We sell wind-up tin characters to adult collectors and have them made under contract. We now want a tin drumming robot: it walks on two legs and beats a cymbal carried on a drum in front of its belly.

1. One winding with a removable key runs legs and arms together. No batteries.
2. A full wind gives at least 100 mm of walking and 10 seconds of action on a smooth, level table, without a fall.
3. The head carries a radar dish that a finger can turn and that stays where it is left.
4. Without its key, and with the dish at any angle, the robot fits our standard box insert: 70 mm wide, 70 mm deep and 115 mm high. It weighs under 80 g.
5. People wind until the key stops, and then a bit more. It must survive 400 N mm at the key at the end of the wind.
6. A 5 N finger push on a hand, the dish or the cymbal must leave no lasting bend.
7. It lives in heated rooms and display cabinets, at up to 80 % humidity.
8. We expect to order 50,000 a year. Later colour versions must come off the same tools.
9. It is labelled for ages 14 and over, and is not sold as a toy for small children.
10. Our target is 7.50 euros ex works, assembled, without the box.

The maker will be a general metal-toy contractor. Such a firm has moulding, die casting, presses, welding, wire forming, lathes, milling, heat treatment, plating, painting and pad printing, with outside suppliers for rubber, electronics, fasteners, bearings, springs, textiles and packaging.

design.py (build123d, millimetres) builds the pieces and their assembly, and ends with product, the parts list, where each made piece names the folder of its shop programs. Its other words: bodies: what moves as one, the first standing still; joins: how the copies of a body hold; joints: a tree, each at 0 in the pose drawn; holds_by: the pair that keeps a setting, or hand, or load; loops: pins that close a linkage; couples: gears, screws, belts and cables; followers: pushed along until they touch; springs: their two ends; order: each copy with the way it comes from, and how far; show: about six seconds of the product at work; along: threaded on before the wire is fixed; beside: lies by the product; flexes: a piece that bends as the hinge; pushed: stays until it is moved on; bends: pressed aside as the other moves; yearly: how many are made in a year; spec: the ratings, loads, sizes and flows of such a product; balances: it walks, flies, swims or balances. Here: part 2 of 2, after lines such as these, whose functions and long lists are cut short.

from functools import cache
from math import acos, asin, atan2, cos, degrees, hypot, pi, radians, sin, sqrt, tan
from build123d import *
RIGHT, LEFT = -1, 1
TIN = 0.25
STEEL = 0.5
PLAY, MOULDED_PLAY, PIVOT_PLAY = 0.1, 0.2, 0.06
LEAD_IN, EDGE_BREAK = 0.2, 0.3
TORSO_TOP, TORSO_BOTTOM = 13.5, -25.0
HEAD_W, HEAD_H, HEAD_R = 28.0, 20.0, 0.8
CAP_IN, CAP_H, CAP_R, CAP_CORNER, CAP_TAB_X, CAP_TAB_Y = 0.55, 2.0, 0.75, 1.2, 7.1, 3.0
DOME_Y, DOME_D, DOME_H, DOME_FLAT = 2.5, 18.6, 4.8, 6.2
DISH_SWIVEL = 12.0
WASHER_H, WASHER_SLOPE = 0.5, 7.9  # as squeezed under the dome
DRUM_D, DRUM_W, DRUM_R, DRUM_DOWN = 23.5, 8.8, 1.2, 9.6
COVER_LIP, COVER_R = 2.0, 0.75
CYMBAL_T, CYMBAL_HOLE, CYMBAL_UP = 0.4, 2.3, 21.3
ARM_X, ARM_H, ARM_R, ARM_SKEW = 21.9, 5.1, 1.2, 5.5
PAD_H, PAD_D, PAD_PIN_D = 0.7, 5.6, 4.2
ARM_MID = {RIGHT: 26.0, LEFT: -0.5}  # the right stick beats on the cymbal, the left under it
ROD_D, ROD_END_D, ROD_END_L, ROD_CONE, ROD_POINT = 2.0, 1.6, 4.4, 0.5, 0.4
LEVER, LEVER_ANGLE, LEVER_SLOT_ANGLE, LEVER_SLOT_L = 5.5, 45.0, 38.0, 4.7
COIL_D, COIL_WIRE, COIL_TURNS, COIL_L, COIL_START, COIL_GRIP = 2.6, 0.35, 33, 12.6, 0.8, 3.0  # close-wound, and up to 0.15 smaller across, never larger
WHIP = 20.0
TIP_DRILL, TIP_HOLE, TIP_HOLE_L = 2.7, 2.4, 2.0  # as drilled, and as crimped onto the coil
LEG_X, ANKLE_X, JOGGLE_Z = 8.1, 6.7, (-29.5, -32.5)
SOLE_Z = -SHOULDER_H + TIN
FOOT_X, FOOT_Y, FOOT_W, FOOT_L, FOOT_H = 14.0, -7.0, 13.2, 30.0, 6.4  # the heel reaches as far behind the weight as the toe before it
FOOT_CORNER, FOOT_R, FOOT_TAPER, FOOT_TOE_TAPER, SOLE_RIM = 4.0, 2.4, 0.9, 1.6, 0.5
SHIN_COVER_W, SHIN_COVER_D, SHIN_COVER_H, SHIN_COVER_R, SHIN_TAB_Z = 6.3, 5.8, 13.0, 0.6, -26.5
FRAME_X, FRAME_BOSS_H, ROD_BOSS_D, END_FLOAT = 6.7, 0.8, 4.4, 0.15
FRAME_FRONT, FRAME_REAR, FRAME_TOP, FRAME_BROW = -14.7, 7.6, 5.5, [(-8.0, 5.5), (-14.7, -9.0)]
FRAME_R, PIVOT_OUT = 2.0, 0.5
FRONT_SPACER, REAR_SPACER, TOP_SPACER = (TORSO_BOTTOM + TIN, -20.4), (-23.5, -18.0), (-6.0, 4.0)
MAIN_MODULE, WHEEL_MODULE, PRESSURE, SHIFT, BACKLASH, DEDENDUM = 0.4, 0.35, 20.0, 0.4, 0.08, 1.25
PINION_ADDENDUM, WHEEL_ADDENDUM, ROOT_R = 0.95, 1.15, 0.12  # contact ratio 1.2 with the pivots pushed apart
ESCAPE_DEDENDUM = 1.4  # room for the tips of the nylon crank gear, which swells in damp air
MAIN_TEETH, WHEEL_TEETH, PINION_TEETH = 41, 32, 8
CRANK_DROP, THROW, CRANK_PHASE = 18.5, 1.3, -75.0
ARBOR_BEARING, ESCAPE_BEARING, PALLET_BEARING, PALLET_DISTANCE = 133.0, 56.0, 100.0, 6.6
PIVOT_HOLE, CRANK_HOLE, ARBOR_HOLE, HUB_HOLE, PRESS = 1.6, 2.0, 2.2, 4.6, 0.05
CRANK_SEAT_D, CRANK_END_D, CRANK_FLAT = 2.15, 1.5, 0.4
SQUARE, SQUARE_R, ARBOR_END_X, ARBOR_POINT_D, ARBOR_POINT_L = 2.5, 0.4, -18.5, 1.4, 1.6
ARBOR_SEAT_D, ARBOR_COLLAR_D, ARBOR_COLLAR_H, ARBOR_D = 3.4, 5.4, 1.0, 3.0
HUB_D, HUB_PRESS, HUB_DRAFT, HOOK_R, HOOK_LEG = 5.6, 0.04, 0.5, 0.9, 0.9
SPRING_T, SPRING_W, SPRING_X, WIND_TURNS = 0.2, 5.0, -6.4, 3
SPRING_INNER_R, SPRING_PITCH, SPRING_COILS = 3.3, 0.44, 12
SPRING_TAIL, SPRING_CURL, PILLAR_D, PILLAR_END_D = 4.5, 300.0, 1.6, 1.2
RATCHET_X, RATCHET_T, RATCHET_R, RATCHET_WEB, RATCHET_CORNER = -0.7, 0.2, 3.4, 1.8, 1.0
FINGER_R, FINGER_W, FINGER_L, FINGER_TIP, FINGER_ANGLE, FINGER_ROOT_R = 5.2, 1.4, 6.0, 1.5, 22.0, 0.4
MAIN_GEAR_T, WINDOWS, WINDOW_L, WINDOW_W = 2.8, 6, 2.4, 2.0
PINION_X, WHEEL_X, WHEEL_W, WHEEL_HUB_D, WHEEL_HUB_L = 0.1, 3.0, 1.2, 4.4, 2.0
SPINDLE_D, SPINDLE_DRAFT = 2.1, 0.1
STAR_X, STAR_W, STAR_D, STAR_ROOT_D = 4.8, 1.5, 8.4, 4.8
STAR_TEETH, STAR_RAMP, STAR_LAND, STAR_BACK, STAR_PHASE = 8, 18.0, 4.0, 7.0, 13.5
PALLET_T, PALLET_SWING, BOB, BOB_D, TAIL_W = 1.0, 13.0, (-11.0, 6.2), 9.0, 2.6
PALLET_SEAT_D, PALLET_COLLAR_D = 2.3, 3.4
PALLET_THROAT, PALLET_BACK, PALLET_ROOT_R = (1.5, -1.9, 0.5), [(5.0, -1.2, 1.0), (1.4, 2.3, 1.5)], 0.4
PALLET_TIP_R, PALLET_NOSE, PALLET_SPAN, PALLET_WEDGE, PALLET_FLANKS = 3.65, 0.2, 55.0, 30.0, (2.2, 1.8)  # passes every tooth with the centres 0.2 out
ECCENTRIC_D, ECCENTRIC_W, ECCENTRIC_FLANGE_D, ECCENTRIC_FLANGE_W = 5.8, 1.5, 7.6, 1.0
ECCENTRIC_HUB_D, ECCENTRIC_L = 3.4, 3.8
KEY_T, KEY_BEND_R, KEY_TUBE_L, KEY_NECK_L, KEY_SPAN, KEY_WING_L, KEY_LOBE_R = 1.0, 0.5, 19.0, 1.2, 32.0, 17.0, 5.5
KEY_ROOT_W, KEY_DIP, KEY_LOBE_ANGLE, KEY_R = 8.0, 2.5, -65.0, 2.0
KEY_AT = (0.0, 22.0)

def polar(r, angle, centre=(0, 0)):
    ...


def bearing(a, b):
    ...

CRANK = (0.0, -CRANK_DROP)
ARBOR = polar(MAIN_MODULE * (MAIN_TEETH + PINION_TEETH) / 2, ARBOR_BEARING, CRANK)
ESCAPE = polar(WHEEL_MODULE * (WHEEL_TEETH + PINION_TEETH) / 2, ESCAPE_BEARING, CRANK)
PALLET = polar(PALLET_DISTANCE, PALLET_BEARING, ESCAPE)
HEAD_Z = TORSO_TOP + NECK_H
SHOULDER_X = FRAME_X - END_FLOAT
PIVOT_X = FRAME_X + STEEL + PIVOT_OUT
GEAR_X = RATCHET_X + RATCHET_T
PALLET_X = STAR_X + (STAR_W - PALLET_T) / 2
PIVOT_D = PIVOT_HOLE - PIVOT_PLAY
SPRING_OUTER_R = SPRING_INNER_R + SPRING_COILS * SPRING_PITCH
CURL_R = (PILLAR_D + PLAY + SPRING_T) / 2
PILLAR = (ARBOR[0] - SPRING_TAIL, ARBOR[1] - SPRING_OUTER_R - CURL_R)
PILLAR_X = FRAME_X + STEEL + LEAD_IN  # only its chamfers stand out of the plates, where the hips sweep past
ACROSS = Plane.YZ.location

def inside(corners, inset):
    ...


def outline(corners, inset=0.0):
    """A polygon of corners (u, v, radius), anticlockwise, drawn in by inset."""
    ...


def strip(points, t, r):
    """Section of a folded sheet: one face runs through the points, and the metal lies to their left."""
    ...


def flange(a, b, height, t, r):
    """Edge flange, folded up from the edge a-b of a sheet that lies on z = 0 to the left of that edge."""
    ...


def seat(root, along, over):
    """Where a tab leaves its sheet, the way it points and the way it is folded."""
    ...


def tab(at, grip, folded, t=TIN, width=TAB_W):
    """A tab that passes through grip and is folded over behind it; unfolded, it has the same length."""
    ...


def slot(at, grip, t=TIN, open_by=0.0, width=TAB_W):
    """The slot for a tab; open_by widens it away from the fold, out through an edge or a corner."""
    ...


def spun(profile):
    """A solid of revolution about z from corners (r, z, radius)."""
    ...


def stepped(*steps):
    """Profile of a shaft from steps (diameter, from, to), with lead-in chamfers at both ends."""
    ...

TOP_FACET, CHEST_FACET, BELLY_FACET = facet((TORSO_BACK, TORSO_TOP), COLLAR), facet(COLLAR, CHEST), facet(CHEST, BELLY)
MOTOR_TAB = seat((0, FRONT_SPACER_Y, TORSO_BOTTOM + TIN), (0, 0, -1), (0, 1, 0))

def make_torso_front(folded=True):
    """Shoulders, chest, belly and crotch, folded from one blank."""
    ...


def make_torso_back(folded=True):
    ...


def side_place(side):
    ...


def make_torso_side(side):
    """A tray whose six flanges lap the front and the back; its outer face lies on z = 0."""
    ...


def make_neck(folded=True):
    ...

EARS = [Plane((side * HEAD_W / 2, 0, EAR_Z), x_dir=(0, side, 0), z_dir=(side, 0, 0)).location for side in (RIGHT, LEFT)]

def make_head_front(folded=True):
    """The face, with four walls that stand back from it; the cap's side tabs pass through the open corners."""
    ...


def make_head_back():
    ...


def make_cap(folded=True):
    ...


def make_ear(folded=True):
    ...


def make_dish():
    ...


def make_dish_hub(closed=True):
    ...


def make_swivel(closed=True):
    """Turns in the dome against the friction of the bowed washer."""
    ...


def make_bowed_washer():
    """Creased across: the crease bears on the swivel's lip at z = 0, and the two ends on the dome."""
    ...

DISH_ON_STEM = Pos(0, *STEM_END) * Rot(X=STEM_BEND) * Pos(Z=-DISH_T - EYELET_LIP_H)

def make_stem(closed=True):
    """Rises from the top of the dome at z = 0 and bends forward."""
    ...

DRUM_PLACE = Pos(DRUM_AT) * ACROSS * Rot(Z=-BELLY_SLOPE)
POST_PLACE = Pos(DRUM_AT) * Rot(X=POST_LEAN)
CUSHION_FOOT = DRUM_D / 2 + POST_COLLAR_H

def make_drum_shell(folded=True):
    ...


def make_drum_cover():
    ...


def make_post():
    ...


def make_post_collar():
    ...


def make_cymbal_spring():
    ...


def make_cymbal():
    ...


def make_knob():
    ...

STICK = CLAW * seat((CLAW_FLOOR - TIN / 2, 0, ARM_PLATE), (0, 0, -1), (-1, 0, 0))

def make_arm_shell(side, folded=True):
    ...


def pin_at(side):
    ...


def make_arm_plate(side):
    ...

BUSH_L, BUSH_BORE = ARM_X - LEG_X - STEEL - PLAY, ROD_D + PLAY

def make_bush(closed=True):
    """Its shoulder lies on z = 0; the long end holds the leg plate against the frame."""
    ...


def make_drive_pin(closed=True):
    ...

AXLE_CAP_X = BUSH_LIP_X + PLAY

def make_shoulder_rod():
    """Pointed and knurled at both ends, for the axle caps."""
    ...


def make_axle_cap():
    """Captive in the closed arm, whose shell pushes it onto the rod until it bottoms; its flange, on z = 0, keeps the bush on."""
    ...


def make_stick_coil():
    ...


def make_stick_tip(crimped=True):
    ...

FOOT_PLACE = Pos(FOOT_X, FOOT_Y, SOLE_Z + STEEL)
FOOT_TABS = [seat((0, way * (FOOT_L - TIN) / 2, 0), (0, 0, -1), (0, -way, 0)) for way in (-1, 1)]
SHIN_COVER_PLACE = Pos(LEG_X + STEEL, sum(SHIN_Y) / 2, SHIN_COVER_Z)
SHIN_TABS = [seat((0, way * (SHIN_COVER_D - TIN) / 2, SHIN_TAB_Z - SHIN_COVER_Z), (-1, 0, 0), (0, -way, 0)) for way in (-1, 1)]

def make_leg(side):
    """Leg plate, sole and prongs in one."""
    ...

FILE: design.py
def make_shin_cover(folded=True):
    y = SHIN_COVER_D / 2
    with BuildPart() as part:
        extrude(strip([(0, -y), (SHIN_COVER_W, -y), (SHIN_COVER_W, y), (0, y)], TIN, SHIN_COVER_R), amount=SHIN_COVER_H, dir=(0, 0, 1))
        add([tab(at, STEEL, folded) for at in SHIN_TABS])
    return part.part


@cache
def foot_form(inset, depth=0.0):
    skirt = 2 * TIN
    with BuildPart() as part:
        with BuildSketch(Plane.XY.offset(skirt)) as base:
            RectangleRounded(FOOT_W - 2 * inset, FOOT_L - 2 * inset, FOOT_CORNER - inset)
        with BuildSketch(Plane.XY.offset(FOOT_H - inset)):
            side, toe = (taper + inset * (1 - taper / FOOT_H) for taper in (FOOT_TAPER, FOOT_TOE_TAPER))
            RectangleRounded(FOOT_W - 2 * side, FOOT_L - 2 * toe, FOOT_CORNER - FOOT_TAPER - inset)
        loft(ruled=True)
        fillet(part.edges().group_by(Axis.Z)[-1], FOOT_R - inset)
        extrude(base.sketch, amount=-skirt - depth)
    return part.part


def make_foot(folded=True):
    with BuildPart() as part:
        add(foot_form(0))
        add(foot_form(TIN), mode=Mode.SUBTRACT)
        add([tab(at, STEEL, folded) for at in FOOT_TABS])
    return part.part


# ---------------------------------------------------------------- clockwork

FRAME_FLOOR = TORSO_BOTTOM + TIN
SPACERS = [
    ((FRAME_FRONT, FRONT_SPACER[1]), (FRAME_FRONT, FRONT_SPACER[0])),
    ((FRAME_REAR, REAR_SPACER[0]), (FRAME_REAR, REAR_SPACER[1])),
    ((TOP_SPACER[1], FRAME_TOP), (TOP_SPACER[0], FRAME_TOP)),
]
FRAME_OUTLINE = [(FRAME_FRONT, FRAME_FLOOR, 0), (FRAME_REAR, FRAME_FLOOR, FRAME_R / 2), (FRAME_REAR, FRAME_TOP, FRAME_R), *[(*point, FRAME_R) for point in FRAME_BROW]]
ROD_HOLE = ROD_D + PIVOT_PLAY


def tang(a, b, z):
    way = (Vector(b) - Vector(a)).normalized()
    inward = Vector(-way.Y, way.X)
    return seat((Vector(a) + Vector(b)) / 2 - inward * 1.5 * STEEL + Vector(0, 0, z), (0, 0, 1), inward)


def frame_plate(corners, arbor_hole):
    """A bearing plate on z = 0, with a boss toward +z on which the top of the leg slides."""
    with BuildPart() as part:
        extrude(outline(corners), amount=STEEL, dir=(0, 0, 1))
        for z, mode in ((STEEL, Mode.ADD), (0, Mode.SUBTRACT)):
            with Locations((0, 0, z)):
                Cone(ROD_BOSS_D / 2 + FRAME_BOSS_H, ROD_BOSS_D / 2, FRAME_BOSS_H, align=(Align.CENTER, Align.CENTER, Align.MIN), mode=mode)
        for centre, d in (((0, 0), ROD_HOLE), (ARBOR, arbor_hole), (CRANK, CRANK_HOLE), (ESCAPE, PIVOT_HOLE), (PALLET, PIVOT_HOLE), (PILLAR, PILLAR_END_D + PLAY)):
            with Locations(centre):
                Hole(d / 2)
    return part.part


def make_frame(folded=True):
    """The right plate with the three spacers; its outer face lies on z = 0."""
    height = 2 * FRAME_X + STEEL
    with BuildPart() as part:
        add(Pos(Z=STEEL) * frame_plate(FRAME_OUTLINE, HUB_HOLE).mirror(Plane.XY))
        for a, b in SPACERS:
            add(flange(a, b, height, STEEL, STEEL))
            add(tab(tang(a, b, height), STEEL, folded, STEEL))
        add(tab(Pos(Z=FRAME_X + STEEL) * ACROSS.inverse() * MOTOR_TAB, 2 * TIN, folded, STEEL))
    return part.part


def make_frame_cover():
    corners = [(u, max(v, FRAME_FLOOR), r or STEEL) for u, v, r in inside(FRAME_OUTLINE, -2 * STEEL)]
    with BuildPart() as part:
        add(frame_plate(corners, ARBOR_HOLE))
        add([slot(tang(a, b, 0), STEEL, STEEL, STEEL) for a, b in SPACERS], mode=Mode.SUBTRACT)
    return part.part


def pillar_profile():
    shoulder = FRAME_X - PLAY / 2
    return stepped((PILLAR_END_D, -PILLAR_X, -shoulder), (PILLAR_D, -shoulder, shoulder), (PILLAR_END_D, shoulder, PILLAR_X))


def make_spring_pillar():
    """Stands in both plates, and anchors the mainspring."""
    return spun(pillar_profile())


def tip_radius(module, teeth):
    return module * (teeth / 2 + (PINION_ADDENDUM + SHIFT if teeth == PINION_TEETH else WHEEL_ADDENDUM - SHIFT))


@cache
def gear(module, teeth, dedendum=DEDENDUM):
    """Involute spur gear with a tooth on +x; wheels have round roots, and all the backlash."""
    shift, backlash = (SHIFT, 0.0) if teeth == PINION_TEETH else (-SHIFT, BACKLASH)
    pitch, tip = module * teeth / 2, tip_radius(module, teeth)
    base, root = pitch * cos(radians(PRESSURE)), pitch + module * (shift - dedendum)

    def half(r):
        angle = acos(base / max(r, base))
        thick = (module * (pi / 2 + 2 * shift * tan(radians(PRESSURE))) - backlash) / (2 * pitch)
        return degrees(thick + tan(radians(PRESSURE)) - radians(PRESSURE) - tan(angle) + angle)

    low = max(base, root + ROOT_R)
    radii = (low, (low + tip) / 2, tip)
    with BuildSketch() as sketch:
        with BuildLine():
            for k in range(teeth):
                at, step = 360 * k / teeth, 360 / teeth
                for way in (-1, 1):
                    ThreePointArc(*[polar(r, at + way * half(r)) for r in radii])
                Line(polar(tip, at - half(tip)), polar(tip, at + half(tip)))
                first, last = at + half(low), at + step - half(low)
                if teeth == PINION_TEETH:
                    Polyline(polar(low, first), polar(root, first), polar(root, last), polar(low, last))
                else:
                    ThreePointArc(polar(low, first), polar(root, at + step / 2), polar(low, last))
        make_face()
    return sketch.sketch


def meshed(angle, teeth, mate_teeth, line):
    """The angle of a gear that meshes with one at angle; line runs from that one to it."""
    return line + 180 - (angle - line) * teeth / mate_teeth + 180 / mate_teeth


CRANK_ANGLE = CRANK_PHASE - 90
MAIN_GEAR_ANGLE = meshed(CRANK_ANGLE, PINION_TEETH, MAIN_TEETH, ARBOR_BEARING)
ESCAPE_ANGLE = meshed(CRANK_ANGLE, WHEEL_TEETH, PINION_TEETH, ESCAPE_BEARING)


def arbor_profile():
    collar = GEAR_X + MAIN_GEAR_T + END_FLOAT
    point = [(0, ARBOR_END_X, 0), (ARBOR_POINT_D / 2, ARBOR_END_X, 0), (ARBOR_SEAT_D / 2, ARBOR_END_X + ARBOR_POINT_L, 0)]
    steps = (ARBOR_SEAT_D, ARBOR_END_X, collar), (ARBOR_COLLAR_D, collar, collar + ARBOR_COLLAR_H), (ARBOR_D, collar + ARBOR_COLLAR_H, SHOULDER_X), (ARBOR_HOLE - PIVOT_PLAY, SHOULDER_X, PIVOT_X)
    return point + stepped(*steps)[3:]


def make_arbor():
    """The point on its square leads ratchet, hub and key on."""
    with BuildPart() as part:
        add(spun(arbor_profile()))
        with BuildSketch(Plane.XY.offset(GEAR_X)):
            Circle(ARBOR_COLLAR_D)
            RectangleRounded(SQUARE, SQUARE, SQUARE_R, mode=Mode.SUBTRACT)
        extrude(amount=ARBOR_END_X - GEAR_X, mode=Mode.SUBTRACT)
    return part.part


HOOK_LEG_V = (SQUARE + SPRING_T + PLAY / 2) / 2
HOOK = (0, HOOK_LEG_V + HOOK_R)
LIP_R = HOOK_R - (SPRING_T + PLAY / 2) / 2


def make_hub():
    """The arbor's journal on the key side, and the spring's core. The hook goes round its lip, and its face keeps ratchet and main gear on."""
    bore, under, top = (SQUARE - HUB_PRESS) / 2, HOOK[1] - LIP_R, HOOK[1] + LIP_R
    mouth = polar(HUB_D / 2, degrees(acos(-2 * bore / HUB_D)), (0, top - HUB_D / 2))
    with BuildPart() as part:
        with BuildSketch(Plane.XY.offset(-SHOULDER_X)) as core:
            with BuildLine():
                Polyline(mouth, (-bore, -bore), (bore, -bore), (bore, under), (0, under))
                ThreePointArc((0, under), (-LIP_R, HOOK[1]), (0, top))
                ThreePointArc((0, top), (0, top - HUB_D), mouth)
            make_face()
            fillet(core.vertices().filter_by(lambda v: abs(v.X) > bore / 2), SQUARE_R)
        extrude(amount=SHOULDER_X + RATCHET_X, dir=(0, 0, 1))
        draft(part.faces() - part.faces().filter_by(Plane.XY), Plane.XY.offset(-SHOULDER_X), HUB_DRAFT)
        with BuildSketch(Plane.XY.offset(-SHOULDER_X)):
            Circle((HUB_HOLE - PIVOT_PLAY - HUB_PRESS) / 2)  # the journal swells to size on the square
            RectangleRounded(2 * bore, 2 * bore, SQUARE_R, mode=Mode.SUBTRACT)
        extrude(amount=SHOULDER_X - PIVOT_X)
        chamfer(part.faces().sort_by(Axis.Z)[0].outer_wire().edges(), LEAD_IN)
    return part.part


SPRING_RADII = [HOOK[1] + HOOK_R] + [SPRING_INNER_R + k * SPRING_PITCH / 2 for k in range(2 * SPRING_COILS + 1)]


def make_mainspring():
    """Run down: a hook whose leg is shut in between arbor and hub, half turns that open clockwise, and a curl round the pillar."""
    curl = (-SPRING_TAIL, -SPRING_OUTER_R - CURL_R)
    with BuildPart() as part:
        with BuildLine():
            Line((HOOK_LEG, HOOK_LEG_V), (0, HOOK_LEG_V))
            ThreePointArc(*[polar(HOOK_R, angle, HOOK) for angle in (270, 180, 90)])
            for k, (a, b) in enumerate(zip(SPRING_RADII, SPRING_RADII[1:])):
                way = (-1) ** k
                ThreePointArc((0, way * a), (way * (a + b) / 2, way * (a - b) / 2), (0, -way * b))
            Line((0, -SPRING_OUTER_R), (-SPRING_TAIL, -SPRING_OUTER_R))
            ThreePointArc(*[polar(CURL_R, 90 + share * SPRING_CURL, curl) for share in (0, 0.5, 1)])
        with BuildSketch(Plane.YZ.offset(HOOK_LEG)):
            with Locations((HOOK_LEG_V, SPRING_W / 2)):
                Rectangle(SPRING_T, SPRING_W)
        sweep()
    return part.part


FINGER_END = WINDOW_L / 2
FINGER_KNEE = FINGER_END - FINGER_TIP


def make_ratchet():
    """Two spring fingers, whose tips stand in the main gear's windows and point the way it runs."""
    inner, outer, root = FINGER_R - FINGER_W / 2, FINGER_R + FINGER_W / 2, FINGER_END - FINGER_L
    flat, back, r = FINGER_KNEE - 2.5 * RATCHET_T, root - RATCHET_WEB, RATCHET_CORNER
    finger = [(root, RATCHET_R, FINGER_ROOT_R), (root, inner, FINGER_ROOT_R), (flat, inner, 0), (flat, outer, 0)]
    half = [(RATCHET_R - r, RATCHET_R, r), *finger, (back, outer, r), (back, r, r)]
    with BuildPart() as part:
        with BuildSketch():
            add(outline(half + [(-u, -v, r) for u, v, r in half]))
            RectangleRounded(SQUARE + PLAY / 2, SQUARE + PLAY / 2, SQUARE_R, mode=Mode.SUBTRACT)
        extrude(amount=RATCHET_T)
        for turn in (0, 180):
            with BuildSketch(Plane(Rot(Z=turn) * Plane.XZ.offset(-FINGER_R).location)):
                add(strip([(flat, 0), (FINGER_KNEE, 0), (FINGER_END, FINGER_TIP * tan(radians(FINGER_ANGLE)))], RATCHET_T, 4 * RATCHET_T))
            extrude(amount=FINGER_W / 2, both=True)
    return part.part


def make_main_gear():
    with BuildPart() as part:
        with BuildSketch():
            add(gear(MAIN_MODULE, MAIN_TEETH), rotation=MAIN_GEAR_ANGLE)
            with PolarLocations(FINGER_R, WINDOWS, 90):
                RectangleRounded(WINDOW_W, WINDOW_L, STEEL / 2, mode=Mode.SUBTRACT)
        extrude(amount=MAIN_GEAR_T)
        with Locations((0, 0, MAIN_GEAR_T)):
            CounterSinkHole((ARBOR_SEAT_D + PLAY) / 2, (ARBOR_SEAT_D + PLAY) / 2 + EDGE_BREAK, counter_sink_angle=90)
    return part.part


ECCENTRIC_X = FRAME_X + STEEL + END_FLOAT
CRANK_END = ECCENTRIC_X + ECCENTRIC_L
CRANK_SEAT_END = WHEEL_X + WHEEL_W + WHEEL_HUB_L


def crankshaft_profile():
    journal = CRANK_HOLE - PIVOT_PLAY
    return stepped(
        (CRANK_END_D, -CRANK_END, -ECCENTRIC_X), (journal, -ECCENTRIC_X, PINION_X), (2 * tip_radius(MAIN_MODULE, PINION_TEETH), PINION_X, WHEEL_X),
        (CRANK_SEAT_D, WHEEL_X, CRANK_SEAT_END), (journal, CRANK_SEAT_END, ECCENTRIC_X), (CRANK_END_D, ECCENTRIC_X, CRANK_END),
    )


def make_crankshaft():
    """The pinion is cut on the shaft, and the wheel's seat is knurled. Shoulders set the eccentrics apart, and opposed flats clock them."""
    with BuildPart() as part:
        add(spun(crankshaft_profile()))
        with BuildSketch(Plane.XY.offset(PINION_X)):
            Circle(WHEEL_HUB_D)
            add(gear(MAIN_MODULE, PINION_TEETH), mode=Mode.SUBTRACT)
        extrude(amount=WHEEL_X - PINION_X, mode=Mode.SUBTRACT)
        for side in (RIGHT, LEFT):
            with BuildSketch(Plane.XY.offset(side * ECCENTRIC_X)):
                with Locations((-side * (CRANK_FLAT + CRANK_END_D / 2), 0)):
                    Rectangle(CRANK_END_D, CRANK_END_D)
            extrude(amount=side * ECCENTRIC_L, mode=Mode.SUBTRACT)
    return part.part


def make_crank_gear():
    """Pressed on up to the face of the pinion."""
    with BuildPart() as part:
        with BuildSketch(Plane.XY.offset(WHEEL_X)):
            add(gear(WHEEL_MODULE, WHEEL_TEETH))
        extrude(amount=WHEEL_W)
        with BuildSketch(Plane.XY.offset(WHEEL_X + WHEEL_W)):
            Circle(WHEEL_HUB_D / 2)
        extrude(amount=WHEEL_HUB_L, taper=1)
        with Locations(Plane.YX.offset(-WHEEL_X)):
            CounterSinkHole((CRANK_SEAT_D - PRESS) / 2, (CRANK_SEAT_D - PRESS) / 2 + EDGE_BREAK, counter_sink_angle=90)
    return part.part


def star():
    """Saw teeth that lead with their ramps, clockwise."""
    teeth = [(STAR_ROOT_D, -STAR_RAMP), (STAR_D, 0), (STAR_D, STAR_LAND), (STAR_ROOT_D, STAR_BACK)]
    return [(*polar(d / 2, STAR_PHASE + angle + 360 * k / STAR_TEETH), 0) for k in range(STAR_TEETH) for d, angle in teeth]


def make_escape_wheel():
    """Pinion, wheel and both pivots in one moulding."""
    start = WHEEL_X - 3 * PLAY
    with BuildPart() as part:
        profile = stepped((PIVOT_D, -PIVOT_X, -SHOULDER_X), (SPINDLE_D, -SHOULDER_X, SHOULDER_X), (PIVOT_D, SHOULDER_X, PIVOT_X))
        add(spun([(r - SPINDLE_DRAFT if (r, z) == (SPINDLE_D / 2, -SHOULDER_X) else r, z, 0) for r, z, _ in profile]))
        with BuildSketch(Plane.XY.offset(start)):
            add(gear(WHEEL_MODULE, PINION_TEETH, ESCAPE_DEDENDUM))
        extrude(amount=STAR_X - start)
        with BuildSketch(Plane.XY.offset(STAR_X)):
            add(outline(star()))
        extrude(amount=STAR_W)
    return part.part


def pallet_outline():
    """An anchor over two and a half teeth; the wheel's centre lies below the origin."""
    radial = 90 - PALLET_SPAN
    tip = polar(PALLET_TIP_R + PALLET_NOSE * (1 - 1 / sin(radians(PALLET_WEDGE))), radial, (0, -PALLET_DISTANCE))
    upper, lower = (polar(flank, radial + way * PALLET_WEDGE, tip) for way, flank in zip((1, -1), PALLET_FLANKS))
    half = [PALLET_THROAT, (*upper, PALLET_ROOT_R), (*tip, PALLET_NOSE), (*lower, PALLET_ROOT_R), *PALLET_BACK]
    return half + [(-u, v, r) for u, v, r in half[::-1]]


def make_pallet():
    with BuildPart() as part:
        with BuildSketch():
            add(outline(pallet_outline()))
            # tail and bob, whose inertia sets the pace
            with Locations(BOB):
                Circle(BOB_D / 2)
            SlotCenterPoint(center=Vector(BOB) / 2 + Vector(0, 2 * PLAY), point=BOB, height=TAIL_W)
            Circle((PALLET_SEAT_D - PRESS) / 2, mode=Mode.SUBTRACT)
        extrude(amount=PALLET_T)
    return part.part


def pallet_pin_profile():
    collar = PALLET_X + PALLET_T
    return stepped((PIVOT_D, -PIVOT_X, -SHOULDER_X), (SPINDLE_D, -SHOULDER_X, STAR_X), (PALLET_SEAT_D, STAR_X, collar), (PALLET_COLLAR_D, collar, SHOULDER_X), (PIVOT_D, SHOULDER_X, PIVOT_X))


def make_pallet_pin():
    """The pallet is pressed on a knurl, up to the collar that bears on the frame cover."""
    return spun(pallet_pin_profile())


def crank_end_section(press=0.0):
    with BuildSketch() as sketch:
        Circle((CRANK_END_D - press) / 2)
        split(bisect_by=Plane.YZ.offset(CRANK_FLAT - press / 2), keep=Keep.BOTTOM)
    return sketch.sketch


def make_eccentric():
    """Its bore lies on the z axis, with the flat toward the throw; the flange keeps the leg plate on."""
    with BuildPart() as part:
        for d, x, z0, z1 in (
            (ECCENTRIC_D, THROW, 0, ECCENTRIC_W),
            (ECCENTRIC_FLANGE_D, THROW, ECCENTRIC_W, ECCENTRIC_W + ECCENTRIC_FLANGE_W),
            (ECCENTRIC_HUB_D, 0, ECCENTRIC_W + ECCENTRIC_FLANGE_W, ECCENTRIC_L),
        ):
            with Locations((x, 0, z0)):
                Cylinder(d / 2, z1 - z0, align=(Align.CENTER, Align.CENTER, Align.MIN))
        extrude(crank_end_section(PRESS), amount=ECCENTRIC_L, mode=Mode.SUBTRACT)
        chamfer(part.faces().sort_by(Axis.Z)[0].outer_wire().edges(), LEAD_IN)
        chamfer(part.faces().sort_by(Axis.Z)[0].inner_wires()[0].edges(), LEAD_IN / 2)
    return part.part


KEY_CORNER = (SQUARE + PLAY + 2 * KEY_T) / sqrt(2)
KEY_LOBE_X = KEY_SPAN / 2 - KEY_LOBE_R


def make_key():
    """A square socket that stands on its corner, about the y axis; its two lower walls run on between the wings."""
    seam, neck, wing_z = (KEY_T + PLAY) / sqrt(2), KEY_CORNER - (KEY_T + KEY_BEND_R) / sqrt(2), -KEY_T / 2
    root = KEY_TUBE_L + KEY_NECK_L
    tip = root + KEY_WING_L
    keel, lobe = (0, -KEY_CORNER), (KEY_LOBE_X, tip - KEY_LOBE_R)
    with BuildPart() as part:
        with BuildSketch(Plane.XZ.offset(-root)):
            add(strip([(-KEY_SPAN, wing_z), (-KEY_CORNER - wing_z, wing_z), keel, (KEY_CORNER + wing_z, wing_z), (KEY_SPAN, wing_z)], KEY_T, KEY_BEND_R))
        extrude(amount=-KEY_WING_L)
        with BuildSketch() as wing:
            Polygon((0, root), (KEY_ROOT_W / 2, root), polar(KEY_LOBE_R, KEY_LOBE_ANGLE, lobe), (lobe[0], tip - KEY_DIP), (0, tip - KEY_DIP), align=None)
            with Locations(lobe):
                Circle(KEY_LOBE_R)
            mirror(about=Plane.YZ)
            fillet(wing.vertices().filter_by(lambda v: 0 < abs(v.X) < lobe[0]), KEY_R)
        extrude(amount=KEY_CORNER, both=True, mode=Mode.INTERSECT)
        with BuildSketch(Plane.XZ.offset(-KEY_TUBE_L)):
            add(strip([(-neck, neck - KEY_CORNER), keel, (neck, neck - KEY_CORNER)], KEY_T, KEY_BEND_R))
        extrude(amount=-KEY_NECK_L)
        with BuildSketch(Plane.XZ):
            add(strip([(-seam, KEY_CORNER - seam), (-KEY_CORNER, 0), keel, (KEY_CORNER, 0), (seam, KEY_CORNER - seam)], KEY_T, KEY_BEND_R))
        extrude(amount=-KEY_TUBE_L)
    return part.part




def phase(side):
    """Angle of an eccentric, from its lowest point toward the back."""
    return CRANK_PHASE + 90 * (1 + side)


def eccentric_at(angle):
    return polar(THROW, angle - 90, CRANK)


def leg_swing(angle):
    return bearing((0, 0), eccentric_at(angle)) + 90


def leg_place(angle):
    return Pos(0, *eccentric_at(angle)) * Rot(X=leg_swing(angle)) * Pos(Z=CRANK_DROP)


def arm_lift(angle):
    """How far the slot in the leg plate has raised the arm from mid stroke."""
    drop, slope = hypot(*eccentric_at(angle)) - CRANK_DROP, radians(LEVER_SLOT_ANGLE)
    off = LEVER * sin(slope - radians(LEVER_ANGLE)) - drop * cos(slope)
    return LEVER_ANGLE - LEVER_SLOT_ANGLE + degrees(asin(off / LEVER)) - leg_swing(angle)


TOE, HEEL = (leg_place(phase(side)) * Pos(0, FOOT_Y - side * FOOT_L / 2, SOLE_Z - TIN) for side in (LEFT, RIGHT))
LEAN = Rot(X=-bearing(*[(at.position.Y, at.position.Z) for at in (TOE, HEEL)]))
STANCE = Pos(Z=-(LEAN * HEEL).position.Z) * LEAN
HEAD = STANCE * Pos(Z=HEAD_Z)
DOME_TOP = HEAD * Pos(0, DOME_Y, HEAD_H + CAP_H + DOME_H)
MAST = DOME_TOP * Rot(Z=DISH_SWIVEL)
POST = STANCE * POST_PLACE
LEG = {side: STANCE * leg_place(phase(side)) for side in (RIGHT, LEFT)}
SHOULDER = {side: STANCE * ACROSS * Rot(Z=-ARM_MID[side] - arm_lift(phase(side))) * Pos(Z=side * ARM_X) for side in (RIGHT, LEFT)}
ARM = {side: SHOULDER[side] * Rot(Y=ARM_SKEW) * Pos(Z=side * PAD_H) for side in (RIGHT, LEFT)}
KEEL_R = KEY_T + KEY_BEND_R
KEEL_Z = sqrt(2) * KEEL_R - KEY_CORNER
KEY_TILT = degrees(asin(KEEL_R / hypot(KEY_SPAN / 2, KEEL_Z + KEY_T / 2)) + atan2(-KEEL_Z - KEY_T / 2, KEY_SPAN / 2))
KEY_PLACE = Pos(*KEY_AT, KEEL_R) * Rot(Y=KEY_TILT) * Pos(Z=-KEEL_Z)


def motor(centre, x=0.0, angle=0.0):
    return STANCE * ACROSS * Pos(*centre, x) * Rot(Z=angle)


def outward(side):
    return Rot(X=90 - 90 * side)


def on_leg(side, place):
    x, y, z = place.position
    return LEG[side] * Pos(side * x, y, z) * Rot(Z=90 - 90 * side)


def stick(side, along=0.0):
    return ARM[side] * Pos(STICK.position.X, STICK.position.Y) * outward(-side) * Pos(Z=COIL_START + along)


if __name__ == "__main__":
    sides = (RIGHT, LEFT)
    ear, foot, shin_cover, eccentric = make_ear(), make_foot(), make_shin_cover(), make_eccentric()
    bush, drive_pin, axle_cap, stick_coil, stick_tip = make_bush(), make_drive_pin(), make_axle_cap(), make_stick_coil(), make_stick_tip()
    assembly = Compound(children=[
        STANCE * make_torso_front(),  # Torso front-1

        STANCE * make_torso_back(),  # Torso back-1
        STANCE * side_place(RIGHT) * make_torso_side(RIGHT),  # Right side-1
        STANCE * side_place(LEFT) * make_torso_side(LEFT),  # Left side-1
        STANCE * Pos(Z=TORSO_TOP) * make_neck(),  # Neck-1
        HEAD * make_head_front(),  # Head front-1
        HEAD * make_head_back(),  # Head back-1
        HEAD * Pos(Z=HEAD_H) * make_cap(),  # Cap-1
        *[HEAD * place * ear for place in EARS],  # Ear
        DOME_TOP * Pos(Z=-TIN - WASHER_H) * make_bowed_washer(),  # Bowed washer-1
        DOME_TOP * Rot(X=180) * make_swivel(),  # Swivel-1
        MAST * DISH_ON_STEM * make_dish_hub(),  # Dish hub-1
        MAST * make_stem(),  # Stem-1
        MAST * DISH_ON_STEM * make_dish(),  # Dish-1
        STANCE * DRUM_PLACE * make_drum_shell(),  # Drum shell-1
        STANCE * DRUM_PLACE * make_drum_cover(),  # Drum cover-1
        POST * make_post(),  # Post-1
        POST * Pos(Z=DRUM_D / 2) * make_post_collar(),  # Post collar-1
        POST * Pos(Z=CUSHION_FOOT) * make_cymbal_spring(),  # Cymbal spring-1
        POST * Pos(Z=CYMBAL_UP) * make_cymbal(),  # Cymbal-1
        POST * Pos(Z=CYMBAL_UP) * make_knob(),  # Knob-1
        motor((0, 0), -FRAME_X - STEEL) * make_frame(),  # Frame-1
        motor((0, 0), FRAME_X) * make_frame_cover(),  # Frame cover-1
        motor(PILLAR) * make_spring_pillar(),  # Spring pillar-1
        motor(ARBOR) * make_arbor(),  # Arbor-1
        motor(ARBOR) * make_hub(),  # Hub-1
        motor(ARBOR, SPRING_X) * make_mainspring(),  # Mainspring-1
        motor(ARBOR, RATCHET_X) * make_ratchet(),  # Ratchet-1
        motor(ARBOR, GEAR_X) * make_main_gear(),  # Main gear-1
        motor(CRANK, 0, CRANK_ANGLE) * make_crankshaft(),  # Crankshaft-1
        motor(CRANK, 0, CRANK_ANGLE) * make_crank_gear(),  # Crank gear-1
        *[motor(CRANK, side * ECCENTRIC_X, phase(side) - 90) * outward(side) * eccentric for side in sides],  # Eccentric
        motor(ESCAPE, 0, ESCAPE_ANGLE) * make_escape_wheel(),  # Escape wheel-1
        motor(PALLET) * make_pallet_pin(),  # Pallet pin-1
        motor(PALLET, PALLET_X, PALLET_BEARING - 90) * make_pallet(),  # Pallet-1
        motor((0, 0)) * make_shoulder_rod(),  # Shoulder rod-1
        *[motor((0, 0), side * AXLE_CAP_X) * outward(side) * axle_cap for side in sides],  # Axle cap
        LEG[RIGHT] * make_leg(RIGHT),  # Right leg-1
        LEG[LEFT] * make_leg(LEFT),  # Left leg-1
        *[on_leg(side, FOOT_PLACE) * foot for side in sides],  # Foot
        *[on_leg(side, SHIN_COVER_PLACE) * shin_cover for side in sides],  # Shin cover
        ARM[RIGHT] * make_arm_plate(RIGHT),  # Right arm plate-1
        ARM[LEFT] * make_arm_plate(LEFT),  # Left arm plate-1
        ARM[RIGHT] * make_arm_shell(RIGHT),  # Right arm-1
        ARM[LEFT] * make_arm_shell(LEFT),  # Left arm-1
        *[SHOULDER[side] * outward(side) * bush for side in sides],  # Bush
        *[SHOULDER[side] * Pos(pin_at(side)) * outward(side) * drive_pin for side in sides],  # Drive pin
        *[stick(side) * stick_coil for side in sides],  # Stick coil
        *[stick(side, COIL_L - TIP_HOLE_L) * stick_tip for side in sides],  # Stick tip
        KEY_PLACE * make_key(),  # Key-1
    ])

SIDES = {RIGHT: "right", LEFT: "left"}
YELLOW, RED, BRIGHT = "#dccb2c paint", "#c8232f paint", "zinc steel"


def made(name, material, finish, **more):
    return name, {"folder": name.lower().replace(" ", "_"), "material": material, "finish": finish, **more}


def point(place, at=(0, 0, 0)):
    return [round(v, 4) for v in (place * Pos(at)).position]


def way(place, direction):
    return [round(v, 6) for v in (place * Pos(direction)).position - place.position]


def hinge(name, on, moves, place, **more):
    return {"name": name, "type": "hinge", "on": on, "moves": moves, "at": point(place), "axis": [1, 0, 0], **more}


def put(names, direction=None, travel=20, place=STANCE):
    step = {"put": [names] if isinstance(names, str) else names}
    return {**step, "from": way(place, direction), "travel": travel} if direction else step


def group(name, *steps):
    return {"group": name, "steps": list(steps)}


def leg_steps(side, k):
    name = SIDES[side]
    return group(
        f"{name} leg",
        put(f"{name.title()} leg-1"),
        {"put": [f"Foot-{k}"], "path": [way(LEG[side], (0, 0, 2.6)), way(LEG[side], (side * 20, 0, 0))]},
        put(f"Shin cover-{k}", (side, 0, 0)),
    )


def arm_steps(side, k):
    """The arm is closed on the bench, where its tabs can be reached."""
    name = SIDES[side]
    return group(
        f"{name} arm",
        put(f"{name.title()} arm plate-1"),
        put([f"Bush-{k}", f"Drive pin-{k}"], (-side, 0, 0)),
        put(f"Axle cap-{k}", (side, 0, 0)),
        put(f"{name.title()} arm-1", (0, 0, side), place=ARM[side]),
        put(f"@{name} stick", (0, 0, 1), place=stick(side)),
    )


def arm_joins(side, k):
    plate, shell = f"{SIDES[side].title()} arm plate-1", f"{SIDES[side].title()} arm-1"
    return [[f"Bush-{k}", plate, "stake"], [f"Drive pin-{k}", plate, "stake"], [shell, plate, "stake"], [f"Stick coil-{k}", shell, "press"], [f"Stick tip-{k}", f"Stick coil-{k}", "crimp"], [f"Axle cap-{k}", "Shoulder rod-1", "press"]]


PAIRS = ((RIGHT, 1), (LEFT, 2))
SHEET, WIRE = "steel DC01", "cold-heading steel C10C"

# From where the walk ends, the key winds the arbor three turns, while the ratchet's fingers slip over the main gear. The spring
# gives 43 N mm wound and 12 N mm as the walk ends; lifted, the toy runs down half a turn more. The spring is solid 3.7 turns
# from run down, which ends the wind, and its hook and curl bear 450 N mm.
# It turns the crank five times for each turn of the arbor: about 15 strides of 10 mm in 14 seconds.
# Each eccentric carries a leg plate, whose slanting slot rocks an arm through 23 degrees, and the pallet holds the pace
# to two strides a second at most. It is a collector's piece: its cut edges are bare, and it is not for small children.
product = {
    "name": "Wind-up tin drumming robot",
    "yearly": 50000,
    "pieces": dict([
        *[made(name, SHEET, YELLOW, set=True) for name in ("Torso front", "Torso back", "Head front", "Right arm", "Left arm", "Shin cover")],
        *[made(name, SHEET, YELLOW) for name in ("Right side", "Left side", "Head back")],
        *[made(name, SHEET, RED, set=True) for name in ("Neck", "Cap", "Ear", "Drum shell", "Foot")],
        made("Drum cover", SHEET, RED),
        *[made(name, SHEET, "tin") for name in ("Dish", "Cymbal")],
        *[made(name, SHEET, BRIGHT) for name in ("Right leg", "Left leg", "Right arm plate", "Left arm plate", "Frame cover", "Pallet", "Key")],
        made("Frame", SHEET, BRIGHT, set=True),
        *[made(name, "brass C260", "brass", set=True) for name in ("Swivel", "Dish hub", "Bush", "Stick tip")],
        *[made(name, "brass C360", "brass") for name in ("Knob", "Post collar")],
        *[made(name, WIRE, BRIGHT) for name in ("Post", "Pallet pin", "Axle cap")],
        *[made(name, WIRE, "blackened steel") for name in ("Arbor", "Crankshaft", "Spring pillar", "Shoulder rod")],
        made("Stem", WIRE, BRIGHT, set=True),
        made("Drive pin", WIRE, "blackened steel", set=True),
        made("Hub", "zinc", "zinc"),
        *[made(name, "acetal (POM)", "white plastic") for name in ("Main gear", "Escape wheel", "Eccentric")],
        made("Crank gear", "PA6", "white plastic"),
        *[made(name, "spring steel", "steel", flexible=True) for name in ("Mainspring", "Ratchet", "Stick coil", "Cymbal spring", "Bowed washer")],
    ]),
    "bodies": {
        "torso": ["Torso front-1"],
        "main gear": ["Main gear-1"],
        "arbor": ["Arbor-1", "Hub-1", "Ratchet-1"],
        "crank": ["Crankshaft-1", "Crank gear-1", "Eccentric-1", "Eccentric-2"],
        "escape wheel": ["Escape wheel-1"],
        "pallet": ["Pallet-1", "Pallet pin-1"],
        **{f"{SIDES[side]} leg": [f"{SIDES[side].title()} leg-1", f"Foot-{k}", f"Shin cover-{k}"] for side, k in PAIRS},
        **{f"{SIDES[side]} arm": [f"{SIDES[side].title()} arm plate-1", f"{SIDES[side].title()} arm-1", f"Bush-{k}", f"Drive pin-{k}", f"Stick coil-{k}"] for side, k in PAIRS},
        **{f"{SIDES[side]} stick": [f"Stick tip-{k}"] for side, k in PAIRS},
        "dish": ["Swivel-1", "Stem-1", "Dish hub-1", "Dish-1"],
    },
    "joins": [
        *[[panel, side, "crimp"] for panel in ("Torso front-1", "Torso back-1") for side in ("Right side-1", "Left side-1")],  # folded tabs and lapping tongues
        *[[name, "Head front-1", "stake"] for name in ("Neck-1", "Cap-1", "Ear-1", "Ear-2")],
        ["Head front-1", "Head back-1", "stake"],
        ["Neck-1", "Torso front-1", "stake"],
        ["Stem-1", "Swivel-1", "stake"],
        ["Dish hub-1", "Dish-1", "stake"],
        ["Stem-1", "Dish hub-1", "stake"],
        ["Drum shell-1", "Drum cover-1", "stake"],
        ["Torso front-1", "Drum shell-1", "stake"],
        ["Post-1", "Post collar-1", "press"],
        ["Post-1", "Knob-1", "press"],
        ["Frame-1", "Frame cover-1", "stake"],
        ["Frame-1", "Torso back-1", "stake"],
        ["Arbor-1", "Hub-1", "press"],
        *[["Crankshaft-1", name, "press"] for name in ("Crank gear-1", "Eccentric-1", "Eccentric-2")],
        ["Pallet pin-1", "Pallet-1", "press"],
        *[[f"{name}-{k}", f"{SIDES[side].title()} leg-1", "stake"] for side, k in PAIRS for name in ("Foot", "Shin cover")],
        *[join for side, k in PAIRS for join in arm_joins(side, k)],
    ],
    "joints": [
        hinge("main gear", "torso", "main gear", motor(ARBOR)),
        hinge("wind", "main gear", "arbor", motor(ARBOR), range=[0, 360 * WIND_TURNS], lifted=True),  # wound in the hand, one way only; it runs down with the main gear
        hinge("crank", "torso", "crank", motor(CRANK)),
        hinge("escape", "torso", "escape wheel", motor(ESCAPE), axis=[-1, 0, 0]),
        hinge("pallet", "torso", "pallet", motor(PALLET), range=[-PALLET_SWING, PALLET_SWING]),
        *[hinge(f"{SIDES[side]} leg", "crank", f"{SIDES[side]} leg", motor(eccentric_at(phase(side)), side * (LEG_X + STEEL / 2))) for side in SIDES],
        *[hinge(f"{SIDES[side]} shoulder", "torso", f"{SIDES[side]} arm", motor((0, 0), side * (ARM_X - BUSH_L / 2))) for side in SIDES],
        *[{"name": f"{SIDES[side]} whip", "type": "hinge", "on": f"{SIDES[side]} arm", "moves": f"{SIDES[side]} stick", "at": point(stick(side, COIL_GRIP)), "axis": way(ARM[side], (-1, 0, 0)), "range": [0, WHIP], "flexes": f"Stick coil-{k}"} for side, k in PAIRS],  # the coil bends every way
        {"name": "dish", "type": "hinge", "on": "torso", "moves": "dish", "at": point(DOME_TOP), "axis": way(STANCE, (0, 0, 1)), "holds_by": ["Bowed washer-1", "Swivel-1"]},
    ],
    "loops": [
        *[{"type": "slot", "between": [f"{SIDES[side]} leg", "torso"], "at": point(motor((0, 0), side * (LEG_X + STEEL / 2))), "axis": [1, 0, 0], "along": way(LEG[side], (0, 0, 1))} for side in SIDES],
        *[{"type": "slot", "between": [f"{SIDES[side]} leg", f"{SIDES[side]} arm"], "at": point(SHOULDER[side], (*pin_at(side), side * (LEG_X + STEEL / 2 - ARM_X))), "axis": [1, 0, 0], "along": way(LEG[side], (0, *polar(1, LEVER_SLOT_ANGLE)))} for side in SIDES],
    ],
    "couples": [
        {"follows": "main gear", "drive": "crank", "ratio": -PINION_TEETH / MAIN_TEETH, "between": ["Main gear-1", "Crankshaft-1"]},
        {"follows": "crank", "drive": "escape", "ratio": PINION_TEETH / WHEEL_TEETH, "between": ["Crank gear-1", "Escape wheel-1"]},
    ],
    "followers": [{"joint": "pallet", "between": ["Pallet-1", "Escape wheel-1"], "pushed": True}, *[{"joint": f"{SIDES[side]} whip", "between": [f"Stick tip-{k}", "Cymbal-1"], "toward": -1} for side, k in PAIRS]],
    "bends": [["Ratchet-1", "Main gear-1"]],
    "springs": [{"copy": "Mainspring-1", "from": ["arbor", point(motor(ARBOR, SPRING_X), (HOOK_LEG, HOOK_LEG_V, SPRING_W / 2))], "to": ["torso", point(motor(PILLAR, SPRING_X), (-CURL_R, 0, SPRING_W / 2))]}],
    "beside": ["Key-1"],
    "balances": True,  # it walks
    "order": [
        group("hub", put("Hub-1"), put("Mainspring-1", (1, 0, 0))),
        group("arbor", put("Arbor-1"), *[put(name, (-1, 0, 0)) for name in ("Main gear-1", "Ratchet-1", "@hub")]),
        group("crank", put("Crankshaft-1"), put("Crank gear-1", (1, 0, 0))),
        group("pallet", put("Pallet pin-1"), put("Pallet-1", (-1, 0, 0))),
        *[leg_steps(side, k) for side, k in PAIRS],
        group(
            "motor",
            put("Frame-1"),
            *[put(name, (1, 0, 0), 40) for name in ("Spring pillar-1", "@arbor", "@crank", "Escape wheel-1", "@pallet", "Frame cover-1")],
            put("Shoulder rod-1", (-1, 0, 0), 55),
            *[put(name, (side, 0, 0), 40) for side, k in PAIRS for name in (f"@{SIDES[side]} leg", f"Eccentric-{k}")],
        ),
        group(
            "drum",
            put("Drum shell-1"),
            {"put": ["Post-1"], "path": [way(POST, (0, 0, -13.2)), [20, 0, 0]]},
            *[put(name, (0, 0, 1), place=POST) for name in ("Post collar-1", "Cymbal spring-1", "Cymbal-1", "Knob-1")],
        ),
        group("dish", put("Dish-1"), put("Dish hub-1", (0, 0, -1), place=MAST * DISH_ON_STEM), put("Stem-1", (0, 0, -1), place=MAST * DISH_ON_STEM)),
        group("cap", put("Cap-1"), put("Bowed washer-1", (0, 0, -1)), put("Swivel-1", (0, 0, 1)), put("@dish", (0, 0, 1))),
        group("head", put("Head front-1"), put("Ear-1", (-1, 0, 0)), put("Ear-2", (1, 0, 0)), put("@cap", (0, 0, 1)), put("Neck-1", (0, 0, -1)), put("Head back-1", (0, 1, 0))),
        *[group(f"{SIDES[side]} stick", put(f"Stick coil-{k}"), put(f"Stick tip-{k}", (0, 0, 1), place=stick(side))) for side, k in PAIRS],
        *[arm_steps(side, k) for side, k in PAIRS],
        put("Torso front-1"),
        put("@drum", (0, 0, 1), place=STANCE * BELLY_FACET.location),
        {"put": ["Drum cover-1"], "path": [[2 * COVER_LIP, 0, 0], way(STANCE * BELLY_FACET.location, (0, 0, 20))]},
        put("@head", (0, 0, 1)),
        {"put": ["@motor"], "path": [way(STANCE, (0, 0, 3)), way(STANCE, (0, 50, 0))]},
        {"put": ["Torso back-1"], "path": [way(STANCE, (0, 0, -2.6)), way(STANCE, (0, 40, 0))]},
        *[put(f"{SIDES[side].title()} side-1", (side, 0, 0), 40) for side in SIDES],
        *[put(f"@{SIDES[side]} arm", (side, 0, 0), 40) for side in SIDES],
        put("Key-1", (0, 0, 1), place=Location()),
    ],
    "show": [{"move": {"wind": 720}, "seconds": 1}, {"move": {"escape": 4320}, "seconds": 4, "steady": True}, {"move": {"dish": -40}, "seconds": 1}],
    "spec": {"size": [60, None, 100], "grams": 64},
}
